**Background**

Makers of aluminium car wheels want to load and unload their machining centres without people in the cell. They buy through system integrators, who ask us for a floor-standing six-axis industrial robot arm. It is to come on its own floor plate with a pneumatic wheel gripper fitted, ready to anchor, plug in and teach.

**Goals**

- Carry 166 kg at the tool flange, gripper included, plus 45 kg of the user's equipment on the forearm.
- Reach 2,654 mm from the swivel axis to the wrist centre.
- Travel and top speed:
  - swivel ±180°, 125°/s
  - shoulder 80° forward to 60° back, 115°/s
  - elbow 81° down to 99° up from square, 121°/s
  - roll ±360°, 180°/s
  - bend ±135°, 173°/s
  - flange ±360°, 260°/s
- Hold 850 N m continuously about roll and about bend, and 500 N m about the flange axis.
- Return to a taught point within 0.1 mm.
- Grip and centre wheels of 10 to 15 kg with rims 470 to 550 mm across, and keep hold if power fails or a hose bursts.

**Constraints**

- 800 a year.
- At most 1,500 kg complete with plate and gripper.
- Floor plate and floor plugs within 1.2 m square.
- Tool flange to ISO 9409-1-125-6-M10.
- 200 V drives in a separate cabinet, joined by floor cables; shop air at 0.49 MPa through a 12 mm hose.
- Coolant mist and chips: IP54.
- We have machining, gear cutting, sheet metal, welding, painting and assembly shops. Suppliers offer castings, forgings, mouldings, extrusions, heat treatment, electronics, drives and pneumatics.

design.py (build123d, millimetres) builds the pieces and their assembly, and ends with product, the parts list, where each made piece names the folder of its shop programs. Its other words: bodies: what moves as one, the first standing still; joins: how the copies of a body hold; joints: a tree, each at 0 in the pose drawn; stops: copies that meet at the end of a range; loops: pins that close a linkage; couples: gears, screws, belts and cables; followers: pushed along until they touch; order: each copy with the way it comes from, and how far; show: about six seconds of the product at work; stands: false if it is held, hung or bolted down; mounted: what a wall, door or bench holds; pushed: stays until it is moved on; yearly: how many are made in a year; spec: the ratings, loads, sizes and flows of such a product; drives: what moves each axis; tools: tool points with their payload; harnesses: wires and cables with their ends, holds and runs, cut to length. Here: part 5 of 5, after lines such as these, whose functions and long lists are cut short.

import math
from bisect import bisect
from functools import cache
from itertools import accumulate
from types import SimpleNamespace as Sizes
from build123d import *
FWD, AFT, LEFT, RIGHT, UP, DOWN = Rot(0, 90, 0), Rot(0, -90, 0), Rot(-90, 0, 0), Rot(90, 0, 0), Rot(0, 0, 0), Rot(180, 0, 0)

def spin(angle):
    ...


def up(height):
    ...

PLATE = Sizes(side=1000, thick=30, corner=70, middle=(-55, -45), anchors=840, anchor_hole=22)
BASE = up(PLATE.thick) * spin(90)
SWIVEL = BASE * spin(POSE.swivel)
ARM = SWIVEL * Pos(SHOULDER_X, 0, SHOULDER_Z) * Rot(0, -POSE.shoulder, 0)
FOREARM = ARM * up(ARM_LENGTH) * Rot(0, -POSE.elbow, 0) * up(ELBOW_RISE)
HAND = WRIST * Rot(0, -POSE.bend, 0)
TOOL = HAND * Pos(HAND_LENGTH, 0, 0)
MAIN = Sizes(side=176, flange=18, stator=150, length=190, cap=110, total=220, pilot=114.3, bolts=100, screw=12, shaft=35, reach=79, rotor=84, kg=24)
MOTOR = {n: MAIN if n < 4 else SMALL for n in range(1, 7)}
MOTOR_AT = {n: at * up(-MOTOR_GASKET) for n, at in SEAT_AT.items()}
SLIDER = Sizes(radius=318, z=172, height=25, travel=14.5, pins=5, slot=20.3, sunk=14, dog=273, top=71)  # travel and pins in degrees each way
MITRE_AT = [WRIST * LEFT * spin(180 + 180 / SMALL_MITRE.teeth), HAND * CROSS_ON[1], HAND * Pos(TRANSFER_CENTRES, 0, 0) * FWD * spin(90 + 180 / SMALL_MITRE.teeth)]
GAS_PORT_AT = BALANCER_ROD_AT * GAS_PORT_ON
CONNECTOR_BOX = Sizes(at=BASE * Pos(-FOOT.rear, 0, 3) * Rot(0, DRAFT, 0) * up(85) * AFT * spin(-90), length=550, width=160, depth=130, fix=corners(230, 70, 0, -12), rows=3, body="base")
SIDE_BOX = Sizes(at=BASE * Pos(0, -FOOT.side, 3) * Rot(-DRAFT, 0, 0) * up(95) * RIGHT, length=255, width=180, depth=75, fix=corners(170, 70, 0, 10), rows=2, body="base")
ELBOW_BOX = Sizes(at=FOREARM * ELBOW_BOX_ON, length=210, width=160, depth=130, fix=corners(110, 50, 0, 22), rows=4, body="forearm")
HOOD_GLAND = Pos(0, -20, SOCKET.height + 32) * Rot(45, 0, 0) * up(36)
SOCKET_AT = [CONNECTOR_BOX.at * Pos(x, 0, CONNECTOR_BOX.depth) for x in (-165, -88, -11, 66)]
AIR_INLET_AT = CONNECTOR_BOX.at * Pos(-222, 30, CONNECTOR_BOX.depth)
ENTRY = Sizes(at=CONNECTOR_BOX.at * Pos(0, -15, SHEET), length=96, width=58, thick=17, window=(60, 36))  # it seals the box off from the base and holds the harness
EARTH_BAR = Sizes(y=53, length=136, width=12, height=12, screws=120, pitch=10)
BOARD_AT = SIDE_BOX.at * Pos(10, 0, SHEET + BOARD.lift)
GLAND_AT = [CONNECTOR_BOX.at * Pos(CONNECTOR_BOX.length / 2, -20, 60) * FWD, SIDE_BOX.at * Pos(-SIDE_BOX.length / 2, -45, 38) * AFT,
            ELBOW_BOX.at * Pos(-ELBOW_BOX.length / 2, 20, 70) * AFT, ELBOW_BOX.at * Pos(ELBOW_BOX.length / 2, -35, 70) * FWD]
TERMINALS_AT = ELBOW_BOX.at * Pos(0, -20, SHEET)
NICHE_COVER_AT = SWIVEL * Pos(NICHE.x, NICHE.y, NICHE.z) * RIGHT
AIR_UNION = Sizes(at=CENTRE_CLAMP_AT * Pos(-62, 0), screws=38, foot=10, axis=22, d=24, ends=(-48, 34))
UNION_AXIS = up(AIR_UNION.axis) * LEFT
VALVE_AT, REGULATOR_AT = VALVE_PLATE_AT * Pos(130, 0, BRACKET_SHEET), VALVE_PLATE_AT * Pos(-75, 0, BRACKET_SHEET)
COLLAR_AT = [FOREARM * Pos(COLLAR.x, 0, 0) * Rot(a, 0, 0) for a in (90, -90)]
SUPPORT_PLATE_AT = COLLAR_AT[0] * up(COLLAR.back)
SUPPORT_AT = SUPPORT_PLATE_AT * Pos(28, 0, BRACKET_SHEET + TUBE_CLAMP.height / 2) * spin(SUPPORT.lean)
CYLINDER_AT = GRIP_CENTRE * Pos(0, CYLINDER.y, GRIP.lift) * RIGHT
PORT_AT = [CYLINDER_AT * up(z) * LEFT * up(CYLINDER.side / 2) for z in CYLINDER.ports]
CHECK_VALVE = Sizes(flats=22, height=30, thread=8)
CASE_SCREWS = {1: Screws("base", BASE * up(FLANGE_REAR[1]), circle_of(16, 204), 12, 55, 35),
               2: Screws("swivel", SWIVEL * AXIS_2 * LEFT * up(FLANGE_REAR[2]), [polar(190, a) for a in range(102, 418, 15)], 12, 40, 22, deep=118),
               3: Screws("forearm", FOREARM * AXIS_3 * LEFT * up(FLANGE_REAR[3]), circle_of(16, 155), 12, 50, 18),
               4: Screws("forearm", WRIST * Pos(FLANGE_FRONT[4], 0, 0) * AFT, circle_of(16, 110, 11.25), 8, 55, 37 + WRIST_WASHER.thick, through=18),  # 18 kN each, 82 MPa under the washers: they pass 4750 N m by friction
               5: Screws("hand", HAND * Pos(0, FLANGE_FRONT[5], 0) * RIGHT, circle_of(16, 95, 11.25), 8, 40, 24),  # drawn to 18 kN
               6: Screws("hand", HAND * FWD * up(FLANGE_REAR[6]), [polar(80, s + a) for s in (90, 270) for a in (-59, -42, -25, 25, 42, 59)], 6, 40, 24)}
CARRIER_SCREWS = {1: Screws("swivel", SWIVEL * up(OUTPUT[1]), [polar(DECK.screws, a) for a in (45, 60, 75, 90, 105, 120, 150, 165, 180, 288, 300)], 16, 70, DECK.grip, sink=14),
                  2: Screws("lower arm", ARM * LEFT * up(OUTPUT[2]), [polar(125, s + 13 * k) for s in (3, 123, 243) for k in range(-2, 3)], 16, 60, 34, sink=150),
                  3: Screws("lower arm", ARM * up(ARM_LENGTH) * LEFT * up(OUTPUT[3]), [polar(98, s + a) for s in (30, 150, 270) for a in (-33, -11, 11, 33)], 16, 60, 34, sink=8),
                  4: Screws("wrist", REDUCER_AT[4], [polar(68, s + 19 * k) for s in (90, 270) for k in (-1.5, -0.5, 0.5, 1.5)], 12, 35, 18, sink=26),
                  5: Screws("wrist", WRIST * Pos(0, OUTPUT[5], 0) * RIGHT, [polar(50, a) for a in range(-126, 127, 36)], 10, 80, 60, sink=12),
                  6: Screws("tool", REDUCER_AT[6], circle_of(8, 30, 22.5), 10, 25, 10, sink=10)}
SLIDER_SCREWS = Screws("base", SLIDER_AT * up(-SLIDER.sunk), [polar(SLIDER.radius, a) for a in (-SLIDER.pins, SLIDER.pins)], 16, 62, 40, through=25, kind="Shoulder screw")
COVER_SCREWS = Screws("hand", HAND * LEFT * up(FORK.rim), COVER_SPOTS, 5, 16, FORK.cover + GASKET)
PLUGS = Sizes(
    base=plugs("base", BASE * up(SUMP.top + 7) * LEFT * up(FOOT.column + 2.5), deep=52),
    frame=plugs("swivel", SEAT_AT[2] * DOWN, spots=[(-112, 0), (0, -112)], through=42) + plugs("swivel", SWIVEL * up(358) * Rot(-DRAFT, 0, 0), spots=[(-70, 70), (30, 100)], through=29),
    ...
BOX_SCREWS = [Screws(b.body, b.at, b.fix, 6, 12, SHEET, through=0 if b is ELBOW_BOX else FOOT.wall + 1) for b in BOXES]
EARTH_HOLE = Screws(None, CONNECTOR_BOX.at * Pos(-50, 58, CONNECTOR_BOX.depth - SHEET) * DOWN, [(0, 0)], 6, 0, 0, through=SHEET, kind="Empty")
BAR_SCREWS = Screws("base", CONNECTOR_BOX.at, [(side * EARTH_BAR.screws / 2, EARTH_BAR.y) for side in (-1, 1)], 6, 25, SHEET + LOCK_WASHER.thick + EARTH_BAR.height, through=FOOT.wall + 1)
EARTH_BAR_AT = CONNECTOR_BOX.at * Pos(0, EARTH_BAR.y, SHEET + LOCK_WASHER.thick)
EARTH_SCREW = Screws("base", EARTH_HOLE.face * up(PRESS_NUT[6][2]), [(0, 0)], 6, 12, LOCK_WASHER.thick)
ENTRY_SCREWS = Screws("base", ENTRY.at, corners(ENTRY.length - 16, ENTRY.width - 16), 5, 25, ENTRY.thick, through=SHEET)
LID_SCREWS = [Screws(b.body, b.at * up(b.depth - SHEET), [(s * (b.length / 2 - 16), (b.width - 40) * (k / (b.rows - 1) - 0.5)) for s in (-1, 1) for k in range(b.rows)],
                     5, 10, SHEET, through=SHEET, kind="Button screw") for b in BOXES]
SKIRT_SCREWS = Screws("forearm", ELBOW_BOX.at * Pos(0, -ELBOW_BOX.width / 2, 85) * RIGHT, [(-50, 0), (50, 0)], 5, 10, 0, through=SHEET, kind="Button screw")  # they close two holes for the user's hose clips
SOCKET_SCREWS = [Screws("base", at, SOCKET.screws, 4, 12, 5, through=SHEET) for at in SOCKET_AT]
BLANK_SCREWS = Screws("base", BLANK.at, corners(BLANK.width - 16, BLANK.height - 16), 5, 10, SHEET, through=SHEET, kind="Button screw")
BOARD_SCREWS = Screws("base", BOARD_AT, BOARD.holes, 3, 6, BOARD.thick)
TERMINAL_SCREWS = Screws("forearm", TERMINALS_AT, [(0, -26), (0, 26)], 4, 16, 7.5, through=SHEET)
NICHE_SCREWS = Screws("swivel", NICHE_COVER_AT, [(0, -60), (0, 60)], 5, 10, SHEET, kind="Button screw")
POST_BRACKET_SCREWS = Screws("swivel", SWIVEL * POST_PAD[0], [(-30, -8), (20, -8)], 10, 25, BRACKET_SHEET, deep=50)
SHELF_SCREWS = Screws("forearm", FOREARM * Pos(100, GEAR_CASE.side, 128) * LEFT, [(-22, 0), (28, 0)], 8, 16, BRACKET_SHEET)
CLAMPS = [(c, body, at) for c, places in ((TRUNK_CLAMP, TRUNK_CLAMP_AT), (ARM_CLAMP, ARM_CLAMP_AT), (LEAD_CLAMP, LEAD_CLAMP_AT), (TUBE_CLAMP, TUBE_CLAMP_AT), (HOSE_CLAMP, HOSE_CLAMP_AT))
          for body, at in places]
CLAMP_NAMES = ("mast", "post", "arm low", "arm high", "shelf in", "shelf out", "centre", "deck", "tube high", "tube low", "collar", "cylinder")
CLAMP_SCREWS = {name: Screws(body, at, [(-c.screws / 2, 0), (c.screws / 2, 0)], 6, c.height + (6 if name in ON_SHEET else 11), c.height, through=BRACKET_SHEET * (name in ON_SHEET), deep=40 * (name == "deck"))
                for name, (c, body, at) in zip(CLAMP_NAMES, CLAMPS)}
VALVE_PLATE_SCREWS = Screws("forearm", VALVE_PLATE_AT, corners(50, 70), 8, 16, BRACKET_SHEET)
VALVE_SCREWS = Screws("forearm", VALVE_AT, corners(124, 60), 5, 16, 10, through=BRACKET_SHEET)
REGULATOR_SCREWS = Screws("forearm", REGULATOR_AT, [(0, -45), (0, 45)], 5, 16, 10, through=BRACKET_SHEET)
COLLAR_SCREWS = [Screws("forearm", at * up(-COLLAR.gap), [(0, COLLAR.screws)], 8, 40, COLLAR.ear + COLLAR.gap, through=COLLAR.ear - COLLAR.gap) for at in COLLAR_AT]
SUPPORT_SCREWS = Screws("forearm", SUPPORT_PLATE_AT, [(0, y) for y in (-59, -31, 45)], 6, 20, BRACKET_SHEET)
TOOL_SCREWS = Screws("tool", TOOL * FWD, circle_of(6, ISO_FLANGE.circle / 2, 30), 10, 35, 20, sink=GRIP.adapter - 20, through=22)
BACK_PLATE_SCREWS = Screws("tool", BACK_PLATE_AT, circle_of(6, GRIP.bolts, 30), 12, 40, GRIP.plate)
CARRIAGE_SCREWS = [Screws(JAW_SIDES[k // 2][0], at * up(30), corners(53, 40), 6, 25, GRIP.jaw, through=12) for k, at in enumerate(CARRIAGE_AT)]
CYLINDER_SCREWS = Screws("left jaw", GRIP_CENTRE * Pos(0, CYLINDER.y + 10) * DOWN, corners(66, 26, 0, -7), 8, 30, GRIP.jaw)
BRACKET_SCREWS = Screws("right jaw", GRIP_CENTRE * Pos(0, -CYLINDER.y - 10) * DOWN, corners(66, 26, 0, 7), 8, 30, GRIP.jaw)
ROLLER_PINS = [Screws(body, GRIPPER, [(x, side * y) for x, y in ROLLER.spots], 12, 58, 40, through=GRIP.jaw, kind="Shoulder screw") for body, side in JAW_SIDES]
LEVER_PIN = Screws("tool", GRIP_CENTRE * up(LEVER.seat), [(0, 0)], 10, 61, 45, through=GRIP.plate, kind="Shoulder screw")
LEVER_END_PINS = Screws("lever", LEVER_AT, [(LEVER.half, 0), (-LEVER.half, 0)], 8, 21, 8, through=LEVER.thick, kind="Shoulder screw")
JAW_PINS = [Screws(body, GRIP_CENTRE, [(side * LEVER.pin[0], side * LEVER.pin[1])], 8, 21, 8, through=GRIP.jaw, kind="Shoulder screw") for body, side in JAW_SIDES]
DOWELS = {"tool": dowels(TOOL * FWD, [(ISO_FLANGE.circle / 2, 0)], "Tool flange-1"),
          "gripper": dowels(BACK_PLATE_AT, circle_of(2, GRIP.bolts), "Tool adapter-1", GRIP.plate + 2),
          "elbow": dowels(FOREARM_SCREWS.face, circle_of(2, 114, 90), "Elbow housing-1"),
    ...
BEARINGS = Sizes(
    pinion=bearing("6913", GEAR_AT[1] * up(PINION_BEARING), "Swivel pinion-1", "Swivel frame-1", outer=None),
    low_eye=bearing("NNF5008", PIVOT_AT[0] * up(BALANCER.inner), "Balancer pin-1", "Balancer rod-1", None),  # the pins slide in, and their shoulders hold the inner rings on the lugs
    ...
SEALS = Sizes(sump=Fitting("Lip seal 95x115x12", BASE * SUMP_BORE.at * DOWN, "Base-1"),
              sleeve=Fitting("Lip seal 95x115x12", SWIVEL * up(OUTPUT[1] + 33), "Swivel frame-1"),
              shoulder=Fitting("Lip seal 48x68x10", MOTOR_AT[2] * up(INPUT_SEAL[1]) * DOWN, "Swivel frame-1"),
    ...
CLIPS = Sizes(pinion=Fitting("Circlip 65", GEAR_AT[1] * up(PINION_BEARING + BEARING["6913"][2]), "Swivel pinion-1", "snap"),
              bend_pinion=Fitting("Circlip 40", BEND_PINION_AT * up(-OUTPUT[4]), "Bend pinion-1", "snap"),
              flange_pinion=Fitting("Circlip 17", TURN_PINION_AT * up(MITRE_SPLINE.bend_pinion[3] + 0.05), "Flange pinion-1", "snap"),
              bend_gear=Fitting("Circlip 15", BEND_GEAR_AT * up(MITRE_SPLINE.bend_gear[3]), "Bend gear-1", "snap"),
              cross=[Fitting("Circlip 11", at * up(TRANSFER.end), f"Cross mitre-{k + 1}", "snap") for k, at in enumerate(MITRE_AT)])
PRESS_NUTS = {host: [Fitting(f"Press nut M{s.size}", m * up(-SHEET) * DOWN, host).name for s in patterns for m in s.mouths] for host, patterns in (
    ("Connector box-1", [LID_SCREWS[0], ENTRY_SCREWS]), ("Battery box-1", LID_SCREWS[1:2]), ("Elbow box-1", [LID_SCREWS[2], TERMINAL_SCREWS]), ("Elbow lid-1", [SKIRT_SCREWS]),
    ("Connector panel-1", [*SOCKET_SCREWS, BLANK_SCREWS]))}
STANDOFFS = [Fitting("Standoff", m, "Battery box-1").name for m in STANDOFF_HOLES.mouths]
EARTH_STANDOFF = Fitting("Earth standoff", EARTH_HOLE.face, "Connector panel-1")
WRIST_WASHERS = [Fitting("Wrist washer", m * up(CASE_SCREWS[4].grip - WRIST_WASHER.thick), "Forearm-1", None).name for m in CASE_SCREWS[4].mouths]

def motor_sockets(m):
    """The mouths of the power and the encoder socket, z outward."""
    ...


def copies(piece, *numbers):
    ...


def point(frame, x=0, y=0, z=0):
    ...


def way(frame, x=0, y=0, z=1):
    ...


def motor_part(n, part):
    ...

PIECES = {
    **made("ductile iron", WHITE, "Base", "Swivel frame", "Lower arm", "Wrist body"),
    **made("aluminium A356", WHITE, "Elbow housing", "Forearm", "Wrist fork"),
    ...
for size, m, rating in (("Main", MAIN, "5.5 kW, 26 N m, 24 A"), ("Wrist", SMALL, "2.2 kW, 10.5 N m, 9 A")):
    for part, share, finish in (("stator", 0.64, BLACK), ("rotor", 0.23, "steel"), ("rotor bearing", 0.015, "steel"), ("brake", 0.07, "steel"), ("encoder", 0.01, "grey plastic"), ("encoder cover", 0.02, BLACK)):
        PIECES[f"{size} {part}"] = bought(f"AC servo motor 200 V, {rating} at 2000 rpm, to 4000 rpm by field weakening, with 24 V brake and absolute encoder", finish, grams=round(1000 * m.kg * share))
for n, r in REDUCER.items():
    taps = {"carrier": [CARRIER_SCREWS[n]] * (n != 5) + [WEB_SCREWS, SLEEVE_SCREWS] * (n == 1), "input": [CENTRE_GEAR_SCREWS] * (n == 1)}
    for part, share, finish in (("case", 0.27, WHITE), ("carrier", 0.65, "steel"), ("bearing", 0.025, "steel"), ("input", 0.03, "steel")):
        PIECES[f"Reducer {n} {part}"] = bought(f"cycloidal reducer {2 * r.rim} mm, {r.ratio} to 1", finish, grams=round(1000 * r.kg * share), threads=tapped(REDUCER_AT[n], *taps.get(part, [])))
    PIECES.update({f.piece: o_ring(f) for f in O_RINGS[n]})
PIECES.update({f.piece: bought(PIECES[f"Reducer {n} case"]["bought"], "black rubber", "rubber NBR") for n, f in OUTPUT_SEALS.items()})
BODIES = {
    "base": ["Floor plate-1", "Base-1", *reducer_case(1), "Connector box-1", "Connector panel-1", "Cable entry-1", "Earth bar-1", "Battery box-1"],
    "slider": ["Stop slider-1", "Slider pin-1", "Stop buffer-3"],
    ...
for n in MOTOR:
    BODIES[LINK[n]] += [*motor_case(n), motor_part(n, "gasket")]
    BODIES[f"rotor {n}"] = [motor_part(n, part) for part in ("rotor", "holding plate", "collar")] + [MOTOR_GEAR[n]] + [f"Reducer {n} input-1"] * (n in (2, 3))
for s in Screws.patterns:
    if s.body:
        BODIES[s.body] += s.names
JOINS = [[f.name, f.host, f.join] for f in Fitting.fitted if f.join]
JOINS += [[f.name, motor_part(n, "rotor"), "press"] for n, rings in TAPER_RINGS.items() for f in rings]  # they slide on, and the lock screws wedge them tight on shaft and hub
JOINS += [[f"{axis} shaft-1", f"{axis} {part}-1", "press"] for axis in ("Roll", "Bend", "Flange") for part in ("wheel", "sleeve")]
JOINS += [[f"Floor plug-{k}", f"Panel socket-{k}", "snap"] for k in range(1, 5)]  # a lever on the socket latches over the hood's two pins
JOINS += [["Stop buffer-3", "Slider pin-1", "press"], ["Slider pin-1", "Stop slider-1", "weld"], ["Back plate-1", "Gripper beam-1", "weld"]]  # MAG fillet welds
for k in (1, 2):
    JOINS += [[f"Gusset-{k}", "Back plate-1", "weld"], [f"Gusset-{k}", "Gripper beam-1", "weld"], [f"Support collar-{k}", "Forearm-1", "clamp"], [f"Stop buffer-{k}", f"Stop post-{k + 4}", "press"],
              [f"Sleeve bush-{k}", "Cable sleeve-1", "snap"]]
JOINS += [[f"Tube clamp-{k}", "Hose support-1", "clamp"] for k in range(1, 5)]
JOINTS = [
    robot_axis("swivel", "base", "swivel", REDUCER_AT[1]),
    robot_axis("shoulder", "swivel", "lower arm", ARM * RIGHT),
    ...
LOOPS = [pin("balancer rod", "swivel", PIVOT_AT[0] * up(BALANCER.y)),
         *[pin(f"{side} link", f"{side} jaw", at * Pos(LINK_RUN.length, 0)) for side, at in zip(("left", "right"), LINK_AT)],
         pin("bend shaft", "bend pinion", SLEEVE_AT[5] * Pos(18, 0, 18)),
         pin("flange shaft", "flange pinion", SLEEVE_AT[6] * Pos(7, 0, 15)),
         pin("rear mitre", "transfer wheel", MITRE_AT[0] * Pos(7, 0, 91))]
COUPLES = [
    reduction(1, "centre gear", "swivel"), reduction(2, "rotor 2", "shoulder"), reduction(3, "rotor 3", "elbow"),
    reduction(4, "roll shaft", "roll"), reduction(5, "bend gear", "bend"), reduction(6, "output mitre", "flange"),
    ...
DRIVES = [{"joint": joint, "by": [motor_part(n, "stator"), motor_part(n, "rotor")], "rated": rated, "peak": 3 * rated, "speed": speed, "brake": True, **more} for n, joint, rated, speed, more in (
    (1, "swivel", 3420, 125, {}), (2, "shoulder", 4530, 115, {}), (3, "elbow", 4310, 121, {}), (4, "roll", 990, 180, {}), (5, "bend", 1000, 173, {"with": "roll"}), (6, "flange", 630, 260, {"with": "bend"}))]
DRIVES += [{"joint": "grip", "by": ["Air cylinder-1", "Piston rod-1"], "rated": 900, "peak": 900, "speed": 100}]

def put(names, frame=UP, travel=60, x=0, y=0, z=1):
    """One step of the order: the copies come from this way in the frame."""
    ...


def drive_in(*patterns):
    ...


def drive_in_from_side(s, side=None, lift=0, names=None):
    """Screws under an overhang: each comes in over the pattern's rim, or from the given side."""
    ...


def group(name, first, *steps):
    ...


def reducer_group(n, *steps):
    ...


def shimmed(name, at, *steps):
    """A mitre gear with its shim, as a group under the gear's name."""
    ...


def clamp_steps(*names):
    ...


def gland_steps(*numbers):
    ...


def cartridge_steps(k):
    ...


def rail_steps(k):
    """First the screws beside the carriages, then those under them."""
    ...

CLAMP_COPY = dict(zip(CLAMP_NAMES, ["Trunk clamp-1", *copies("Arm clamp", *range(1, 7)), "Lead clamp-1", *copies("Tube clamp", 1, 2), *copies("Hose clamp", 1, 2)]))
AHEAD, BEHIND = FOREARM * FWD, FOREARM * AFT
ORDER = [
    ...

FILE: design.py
    shimmed("Cross mitre-3", MITRE_AT[2]), reducer_group(6, put("@cross mitre-3", HAND * AFT, 80), put(CLIPS.cross[2], HAND * FWD)),
    group("wrist", "Wrist body-1", put("@pinions", BEHIND, 240), put("@reducer 4", BEHIND, 80), *drive_in_from_side(CARRIER_SCREWS[4]),
          put(BEARINGS.support, HAND * LEFT), put(SEALS.support, HAND * LEFT), put("Wrist fork-1", HAND * FWD, 200), put(SEALS.bend, HAND * RIGHT),
          put("@reducer 5", HAND * RIGHT, 100), *drive_in(CARRIER_SCREWS[5]), put("Bend cover-1", HAND * RIGHT), *drive_in(CASE_SCREWS[5]),
          *cartridge_steps(1), *cartridge_steps(2), *[put(name, HAND * LEFT) for name in ("Transfer wheel-1", "Transfer pinion-1", *CLIPS.cross[:2], "Cover gasket-1", "Gear cover-1")],
          *drive_in(COVER_SCREWS, *PLUGS.gear_cover, *PLUGS.body, *PLUGS.bend_cover, *PLUGS.fork),
          *[put(name, HAND * FWD) for name in ("@reducer 6", "Nose ring-1", SEALS.nose)], *drive_in(CASE_SCREWS[6]),
          put("Tool flange-1", HAND * FWD), *drive_in(CARRIER_SCREWS[6])),
    put("@wrist", AHEAD, 130), *drive_in_from_side(CASE_SCREWS[4], names=WRIST_WASHERS), *drive_in_from_side(CASE_SCREWS[4]),
    put("Niche cover-1", NICHE_COVER_AT), *drive_in(NICHE_SCREWS), put("Cable post-1", travel=120), *drive_in(POST_BRACKET_SCREWS),
    put("Cable shelf-1", FOREARM * LEFT), *drive_in(SHELF_SCREWS), *clamp_steps("post", "deck", "arm low", "arm high", "shelf in", "shelf out"),
    group("connector box", "Connector box-1", put(PRESS_NUTS["Connector box-1"], CONNECTOR_BOX.at * DOWN, 10), *gland_steps(1)),
    put("@connector box", CONNECTOR_BOX.at), *drive_in(BOX_SCREWS[0]),
    put(copies("Earth lock washer", 1, 2), CONNECTOR_BOX.at), put(["Earth bar-1", "Cable entry-1"], CONNECTOR_BOX.at), *drive_in(BAR_SCREWS, ENTRY_SCREWS),
    group("battery box", "Battery box-1", put(PRESS_NUTS["Battery box-1"], SIDE_BOX.at * DOWN, 10), put(STANDOFFS, BOARD_AT, 80), *gland_steps(2),
          put("Battery board-1", BOARD_AT, 80), *drive_in(BOARD_SCREWS)), put("@battery box", SIDE_BOX.at), *drive_in(BOX_SCREWS[1]),
    group("elbow box", "Elbow box-1", {"put": PRESS_NUTS["Elbow box-1"], "path": [way(ELBOW_BOX.at, z=-10), way(ELBOW_BOX.at, 0, 200, 0)]}, *gland_steps(3, 4),
          put("Terminal block-1", TERMINALS_AT, 150), *drive_in(TERMINAL_SCREWS)), put("@elbow box", ELBOW_BOX.at), *drive_in(BOX_SCREWS[2]),
    put("Valve plate-1", FOREARM), *drive_in(VALVE_PLATE_SCREWS), put(["Valve-1", "Regulator-1"], FOREARM), put(VALVE_SCREWS, FOREARM, 200), *drive_in_from_side(REGULATOR_SCREWS),
    put("Support collar-1", COLLAR_AT[0], 100), put("Support collar-2", COLLAR_AT[1], 100), *drive_in(*COLLAR_SCREWS), put("Support plate-1", SUPPORT_PLATE_AT), *drive_in(SUPPORT_SCREWS),
    *clamp_steps("collar"), *[put(names, SUPPORT_AT) for names in (copies("Tube clamp", 1, 2), "Hose support-1", copies("Tube clamp", 3, 4))], *drive_in(CLAMP_SCREWS["tube high"], CLAMP_SCREWS["tube low"]),
    group("panel", "Connector panel-1", put(PRESS_NUTS["Connector panel-1"], CONNECTOR_BOX.at * DOWN, 140),
          put([*copies("Panel socket", 1, 2, 3, 4), "Blanking plate-1"], CONNECTOR_BOX.at), *drive_in(*SOCKET_SCREWS, BLANK_SCREWS),
          put("Air inlet-1", AIR_INLET_AT), put("Inlet nut-1", AIR_INLET_AT * DOWN, 150),
          *[put(name, EARTH_HOLE.face, 140) for name in (EARTH_STANDOFF, "Earth lock washer-3", EARTH_SCREW)]),
    group("elbow lid", "Elbow lid-1", put(PRESS_NUTS["Elbow lid-1"], SKIRT_SCREWS.face * DOWN, 10), *drive_in(SKIRT_SCREWS)),
    put("@panel", CONNECTOR_BOX.at, 150), put("Battery lid-1", SIDE_BOX.at, 100), put("@elbow lid", ELBOW_BOX.at, 160), *drive_in(*LID_SCREWS), put(copies("Floor plug", 1, 2, 3, 4), CONNECTOR_BOX.at),
    # Only now, with both pins screwed fast and the brakes holding the arm 51 degrees back, is the balancer charged to 14.5 MPa at 20 C (13.5 with the arm upright); its plug closes the port.
    put("Gas plug-1", GAS_PORT_AT, 20),
    put(DOWELS["tool"], TOOL * FWD), put("Tool adapter-1", TOOL * FWD), *drive_in(TOOL_SCREWS), put(DOWELS["gripper"], TOOL * FWD),
    group("gripper frame", "Gripper beam-1", put("Back plate-1", TOOL * AFT), put(copies("Gusset", 1, 2), TOOL, 170)), put("@gripper frame", TOOL * FWD), *drive_in(BACK_PLATE_SCREWS),
    put([*copies("Guide rail", 1, 2), *copies("Guide carriage", 1, 2, 3, 4)], TOOL), *rail_steps(0), *rail_steps(1),
    put("Lever bush-1", TOOL), put("Centring lever-1", TOOL), *drive_in(LEVER_PIN),
    put(copies("Jaw", 1, 2), TOOL), *drive_in(*CARRIAGE_SCREWS), put(copies("Centring link", 1, 2), TOOL), *drive_in(LEVER_END_PINS, *JAW_PINS),
    put(["Air cylinder-1", "Piston rod-1"], TOOL), *drive_in(CYLINDER_SCREWS), put("Rod bracket-1", TOOL * RIGHT), *drive_in(BRACKET_SCREWS), put("Rod nut-1", TOOL * RIGHT),
    put("Check valve-1", TOOL), *clamp_steps("cylinder"), put(copies("Roller", 1, 2, 3, 4), TOOL), *drive_in(*ROLLER_PINS)]


def move(seconds, swivel, shoulder, elbow, roll, bend, flange, grip):
    return {"move": {"swivel": swivel, "shoulder": shoulder, "elbow": elbow, "roll": roll, "bend": bend, "flange": flange, "grip": grip}, "seconds": seconds}

# Supply rails. The drivers, the brake outputs and the two-channel stop circuit are in the controller's cabinet, beyond the four floor cables.
#   200 V three-phase: socket 1 to motors 1 to 3, 24 A each; socket 2 to motors 4 to 6, 9 A each; the drivers limit the current, behind the cabinet's breaker.
#   Socket 1 holds three modules of three 40 A and four 10 A contacts, one for each motor and its brake; socket 2 an insert of eighteen 16 A contacts.
#   Earth: every motor, the connector panel and the earth terminals of sockets 1 and 2 (pin 16) have a way of their own on the earth bar, which is screwed to the base.
#   24 V: through the same plugs to the six brakes, 1 A each, which close when the stop circuit cuts the power; socket 4 to the two coils of the gripper's valve, 0.1 A each.
#   5 V: socket 3 to the six encoders, 0.15 A each, with a screened data pair. 3.6 V: from the battery board to the encoders, 0.3 mA in all.
#   Air, 0.49 MPa: from the inlet on the panel to the regulator, and at 0.2 MPa through the valve to the gripper's cylinder.
#   The valve stays put without power. A check valve in the cylinder's closing port keeps the jaws shut if a hose bursts; the opening line lifts it.
# Through axis 1 the wires hang greased in a wide, slack sleeve, clamped with the swivel at zero, so that each takes the twist alone: 330 degrees a metre on cores of 4.6 mm, which bear 390.
# The air hose, which bears only 150, runs beside them in a sleeve of its own to a rotary union on the mast, and so takes no twist.
def end(on, by, at, **more):
    return {"on": on, "by": by, "at": point(at), "out": way(at), "row": way(at, 0, 1, 0), **more}


def clamped(name):
    clamp, _, at = CLAMPS[CLAMP_NAMES.index(name)]
    return {"by": CLAMP_COPY[name], "at": point(at, z=clamp.height / 2), "along": way(at, 0, 1, 0)}


def in_gland(k):
    return {"by": f"Gland-{k}", "at": point(GLAND_AT[k - 1], z=8), "along": way(GLAND_AT[k - 1])}


def breakout(body, frame, at, along):
    return {"body": body, "at": point(frame, *at), "along": way(frame, *along)}


def run(start, length, finish, frame=UP, *through, cover="sleeve"):
    return {"via": [start, length, *[point(frame, *p) for p in through], finish], **({"cover": cover} if cover else {})}


def hose(start, finish, d):
    return {"kind": "black PU hose", "d": d, "from": start, "to": finish}


TRUNK = "white sleeve"
ARM_ENDS = {f"socket {k}": end("Connector panel-1", "heavy-duty", at * up(-8) * DOWN, drawn=f"Panel socket-{k}", amps=amps, keyed="coding pins", fitted_in_place=True)
            for k, at, amps in zip((1, 2, 3, 4), SOCKET_AT, (40, 16, 10, 10))}
ARM_ENDS.update({"air in": end("Air inlet-1", "fitting", AIR_INLET_AT * up(-20) * DOWN), "air out": end("Regulator-1", "fitting", REGULATOR_AT * Pos(-28, 0, 103) * AFT),
                 **{name: end(f"Air union {part}-1", "fitting", AIR_UNION.at * UNION_AXIS * up(z) * side)
                    for name, part, z, side in zip(("union in", "union out"), ("spindle", "body"), AIR_UNION.ends, (DOWN, UP))},
                 "earth bar": end("Earth bar-1", "ferrule", EARTH_BAR_AT * up(EARTH_BAR.height) * spin(90), pitch=EARTH_BAR.pitch),
                 "panel earth": {"on": EARTH_SCREW.names[0], "by": "ring M6", "at": point(EARTH_SCREW.face, z=EARTH_SCREW.grip), "out": way(EARTH_SCREW.face, -1, 0, 0), "row": way(EARTH_SCREW.face)},
                 "battery": {"board": "Battery board-1", "ref": "J1", "fitted_in_place": True},
                 "terminals": end("Terminal block-1", "ferrule", TERMINALS_AT * Pos(-15, 0, 17) * AFT, pitch=8)})
# The valve's M12 plug has the pins of ISO 20401: the coils on 2 and 4, their common on 3.
ARM_WIRES = [[net, f"socket 4.{k}", f"terminals.{k}", f"AWG20 PTFE {colour}", 0.1] for k, (net, colour) in enumerate((("SPARE", "brown"), ("OPEN", "white"), ("COMMON", "blue"), ("CLOSE", "black")), 1)]
ARM_WIRES += [["PE", f"earth bar.{k}", to, f"{size} mm2 PTFE green-yellow", 0] for k, to, size in ((7, "socket 1.16", 6), (8, "socket 2.16", 1.5), (9, "panel earth.1", 6))]
ARM_CABLES = [hose("air in", "union in", 12), hose("union out", "air out", 12)]
for n, m in MOTOR.items():
    power, encoder = (MOTOR_AT[n] * on for on in motor_sockets(m))
    socket, plug, size, amps = ("socket 1", "M40", "6 mm2", 24) if m is MAIN else ("socket 2", "M17", "1.5 mm2", 9)
    ARM_ENDS[f"motor {n}"] = end(motor_part(n, "stator"), plug, power, keyed="length of the branch")
    ARM_ENDS[f"encoder {n}"] = end(motor_part(n, "encoder cover"), "M12 8", encoder, keyed="length of the branch")
    leads = [("U", size, "red", amps), ("V", size, "white", amps), ("W", size, "black", amps), ("BRAKE+", "AWG20", "orange", 1), ("BRAKE-", "AWG20", "blue", 1)]
    ARM_WIRES += [[f"M{n} {net}", f"{socket}.{5 * ((n - 1) % 3) + k}", f"motor {n}.{k}", f"{gauge} PTFE {colour}", load] for k, (net, gauge, colour, load) in enumerate(leads, 1)]
    ARM_WIRES.append(["PE", f"earth bar.{n}", f"motor {n}.6", f"{size} PTFE green-yellow", 0])
    ARM_WIRES += [["BAT", f"battery.{n}", f"encoder {n}.5", "AWG26 PTFE red", 0.001], ["GND", f"battery.{n + 6}", f"encoder {n}.6", "AWG26 PTFE black", 0.001]]
    pairs = [("5V", "brown", 0.15), ("0V", "white", 0.15), ("DATA+", "green", 0.01), ("DATA-", "yellow", 0.01)]
    ARM_CABLES.append({"kind": "4x0.25 screened twisted-pair robot cable", "d": 4.6, "from": "socket 3", "to": f"encoder {n}",
                       "cores": [[f"E{n} {net}", str(4 * n - 4 + k), str(k), colour, load] for k, (net, colour, load) in enumerate(pairs, 1)]})
for name, toward in (("motor 1", SWIVEL * LEFT), ("motor 3", FOREARM), ("motor 5", FOREARM * DOWN), ("encoder 5", FOREARM * DOWN), ("motor 6", FOREARM * LEFT), ("encoder 6", FOREARM * LEFT)):
    ARM_ENDS[name].update(exit=way(toward), row=list(Vector(way(toward)).cross(Vector(ARM_ENDS[name]["out"]))))  # angled plugs
HARNESSES = [
    {"name": "Arm", "after": "Hose support-1", "ends": ARM_ENDS, "wires": ARM_WIRES, "cables": ARM_CABLES,
     "holds": {**{name: clamped(name) for name in CLAMP_NAMES[:8]}, **{f"gland {k}": in_gland(k) for k in (1, 2, 3)},
               "entry": {"by": "Cable entry-1", "at": point(ENTRY.at, z=ENTRY.thick / 2), "along": way(ENTRY.at)}, "niche": breakout("swivel", SWIVEL, (235, -335, 375), (1, 0, 0.3)),
               "rear 1": breakout("forearm", FOREARM, (-240, 70, 15), (0, -1, -0.4)), "rear 2": breakout("forearm", FOREARM, (-240, 0, -12), (0, -1, -0.3)),
               "rear 3": breakout("forearm", FOREARM, (-225, -165, -85), (0.2, -0.9, -0.4))},
     "runs": [run("socket 1", 245, "entry", ENTRY.at, (-90, -20, 65), cover="ties"), run("socket 2", 195, "entry", ENTRY.at, (-50, -10, 70), cover="ties"),
              run("socket 3", 170, "entry", ENTRY.at, (10, -35, 65), cover=None), run("socket 4", 190, "entry", ENTRY.at, (40, 20, 65), cover=None),
              run("air in", 305, "entry", ENTRY.at, (-170, 40, 55), (-60, 10, 70), cover=None), run("gland 1", 320, "entry", ENTRY.at, (120, -15, 55), (40, -10, 55), cover="grey sleeve"),
              run("gland 1", 395, "gland 2", BASE, (-425, -360, 65), (-300, -400, 55), cover="grey sleeve"), run("gland 2", 150, "battery"),
              run("entry", 160, "earth bar", ENTRY.at, (20, 35, 70), cover=None), run("earth bar", 200, "panel earth", ENTRY.at, (-90, 68, 70), cover=None),
              run("entry", 1235, "centre", BASE, (-220, 0, 55), (-70, 0, 50), (0, 0, 150), (0, 0, 360), cover=TRUNK),
              run("entry", 1230, "union in", BASE, (-220, 25, 55), (-70, 25, 50), (0, 23, 150), (0, 23, 360), cover=TRUNK),
              run("union out", 355, "mast", SWIVEL, (-92, -14, 826), (-160, -24, 842), (-228, -14, 796), cover=TRUNK),
              run("centre", 480, "mast", SWIVEL, (-37, 0, 835), (-128, 0, 870), (-220, 0, 825), cover=TRUNK),
              run("mast", 190, "motor 1"),
              run("mast", 240, "encoder 1", SWIVEL, (-250, -45, 610), (-235, -105, 630)),
              run("mast", 640, "deck", SWIVEL, (-250, -60, 520), (-200, -230, 400), (-100, -285, 355)),
              run("deck", 265, "niche", SWIVEL, (90, -318, 358)), run("niche", 165, "motor 2"), run("niche", 180, "encoder 2"),
              run("mast", 680, "post", SWIVEL, (-295, -6, 570), (-325, 70, 490), (-295, 225, 460), (-200, 325, 468), cover=TRUNK),
              run("post", 760, "arm low", SWIVEL, (120, 345, 440), (270, 345, 550), (200, 330, 690), cover=TRUNK),
              run("arm low", 538, "arm high", cover=TRUNK),
              run("arm high", 820, "shelf in", ARM, (20, 335, 1000), (90, 380, 1120), (250, 365, 1170), (310, 300, 1260), cover=TRUNK),
              run("shelf in", 160, "shelf out", cover=TRUNK), run("shelf out", 160, "rear 1", cover=TRUNK), run("rear 1", 76, "rear 2", cover=TRUNK), run("rear 2", 190, "rear 3"),
              run("shelf out", 100, "motor 6"), run("shelf out", 125, "encoder 6"),
              run("rear 1", 175, "motor 5"), run("rear 1", 175, "encoder 5"),
              run("rear 2", 115, "motor 4"), run("rear 2", 140, "encoder 4"),
              run("rear 3", 200, "motor 3"), run("rear 3", 245, "encoder 3"),
              run("rear 2", 750, "air out", FOREARM, (-205, -135, 25), (-100, -150, 60), (0, -150, 75), (170, -125, 130), cover=None),
              run("rear 3", 640, "gland 3", FOREARM, (-150, -205, -290), (40, -178, -410), (125, -178, -425)), run("gland 3", 125, "terminals")]},
    {"name": "Valve lead", "after": "Hose support-1", "holds": {"gland": in_gland(4)},
     "ends": {"terminals": end("Terminal block-1", "ferrule", TERMINALS_AT * Pos(15, 0, 17) * FWD, pitch=8), "valve": end("Valve-1", "M12 4", VALVE_AT * Pos(35, -38, 23) * RIGHT)},
     "runs": [run("terminals", 115, "gland", cover=None), run("gland", 555, "valve", FOREARM, (260, -150, 20), (420, -130, 40), (540, -150, 80), cover=None)],
     "cables": [{"kind": "4x0.25 cable", "d": 4.5, "from": "terminals", "to": "valve", "cores": [[w[0], str(k), str(k), w[3].split()[-1], w[4]] for k, w in enumerate(ARM_WIRES[:4], 1)]}]},
    {"name": "Valve feed", "ends": {"regulator": end("Regulator-1", "fitting", REGULATOR_AT * Pos(28, 0, 103) * FWD), "valve": end("Valve-1", "fitting", VALVE_AT * Pos(54, -25, 23) * FWD)},
     "runs": [run("regulator", 700, "valve", FOREARM, (410, -60, 170), (450, -120, 60), (570, -125, 0), (680, -100, 60), (650, -40, 110), cover=None)], "cables": [hose("regulator", "valve", 12)]},
    {"name": "Gripper air", "holds": {name: clamped(name) for name in ("collar", "cylinder")},
     "ends": {**{port: end("Valve-1", "fitting", VALVE_AT * Pos(54, y, 23) * FWD) for port, y in (("A", 10), ("B", 26))},
              "cap": end("Air cylinder-1", "fitting", PORT_AT[0] * up(16)), "head": end("Check valve-1", "fitting", PORT_AT[1] * up(CHECK_VALVE.height))},
     "runs": [run("A", 215, "collar", cover=None), run("B", 205, "collar", cover=None), run("collar", 1400, "cylinder", FOREARM, (900, 190, 0), (1100, 270, -60), (1350, 260, 110)),
              run("cylinder", 215, "cap", CYLINDER_AT, (25, 80, -50), (10, 105, -120), cover=None), run("cylinder", 235, "head", CYLINDER_AT, (25, 80, 30), (10, 105, 115), cover=None)],
     "cables": [hose("A", "cap", 6), hose("B", "head", 6)]},
    {"name": "Pilot air", "ends": {"tee": end("Air cylinder-1", "fitting", PORT_AT[0] * Pos(0, -8.5, 8) * RIGHT), "pilot": end("Check valve-1", "fitting", PORT_AT[1] * Pos(0, CHECK_VALVE.flats / 2, 8) * LEFT)},
     "runs": [run("tee", 280, "pilot", cover=None)], "cables": [hose("tee", "pilot", 4)]}]
HARNESSES.append({"name": "Air supply", "runs": [run("inlet", 530, "shop air", cover=None)], "cables": [hose("inlet", "shop air", 12)],
                  "ends": {"inlet": end("Air inlet-1", "fitting", AIR_INLET_AT * up(22)), "shop air": {"by": "open", "at": point(BASE, -1000, 84, 6 - PLATE.thick), "out": way(BASE * FWD)}}})
FLOOR_CABLES = [("grey 10x6 motor cable with brake pairs", 22, 24, 425), ("grey 18x1.5 motor cable", 17, 9, 412), ("grey 24x0.25 screened cable", 14, 0.15, 409), ("grey 4x0.75 cable", 12, 0.1, 412)]
for k, (at, (kind, d, amps, length)) in enumerate(zip(SOCKET_AT, FLOOR_CABLES)):
    HARNESSES.append({"name": f"Floor cable {k + 1}", "runs": [run("plug", length, "cabinet", cover=None)], "cables": [{"kind": kind, "d": d, "from": "plug", "to": "cabinet", "amps": amps}],
                      "ends": {"plug": end(f"Panel socket-{k + 1}", "heavy-duty", at * HOOD_GLAND, drawn=f"Floor plug-{k + 1}", amps=ARM_ENDS[f"socket {k + 1}"]["amps"], keyed="coding pins"),
                               "cabinet": {"by": "open", "at": point(BASE, -1000, 60 - 24 * k, d / 2 - PLATE.thick), "out": way(BASE * FWD)}}})


product = {
    "name": "Six-axis industrial robot with wheel gripper",
    "yearly": 800,
    "pieces": PIECES, "bodies": BODIES, "joins": JOINS, "joints": JOINTS, "loops": LOOPS, "couples": COUPLES, "drives": DRIVES, "order": ORDER, "harnesses": HARNESSES,
    "followers": [{"joint": "slider", "between": ["Stop buffer-3", "Stop dog-1"], "pushed": True}],
    "stops": [{"joint": "slider", "at": side * SLIDER.travel, "between": ["Stop slider-1", name]} for side, name in zip((1, -1), SLIDER_SCREWS.names)],
    "tools": [{"on": "Tool flange-1", "at": point(TOOL), "payload_kg": 166}],
    "stands": False, "mounted": ["Floor plate-1"],
    "show": [move(1.3, 0, -75, 55, 0, 20, 0, -20), move(0.5, 0, -75, 55, 0, 20, 0, 58), move(0.7, 0, -55, 68, 0, -13, 0, 58), move(1.4, -94, -60, 75, 60, -35, 120, 58),
             move(1.0, -94, -80, 65, 0, 15, 180, 58), move(0.4, -94, -80, 65, 0, 15, 180, -20), move(1.5, 0, 0, 0, 0, 0, 0, 0)],
    # Sealant closes the seams of the three boxes, and liquid gasket the forearm's flange; neither is drawn
    # 960 kg for the robot; an estimated 230 kg for the floor plate, 55 kg for the gripper and 15 kg for the user's fittings.
    "spec": {"grams": 1260000, "volts": 200, "ip": 54, "mates": [["Tool flange-1", "PCD 125"]]}}
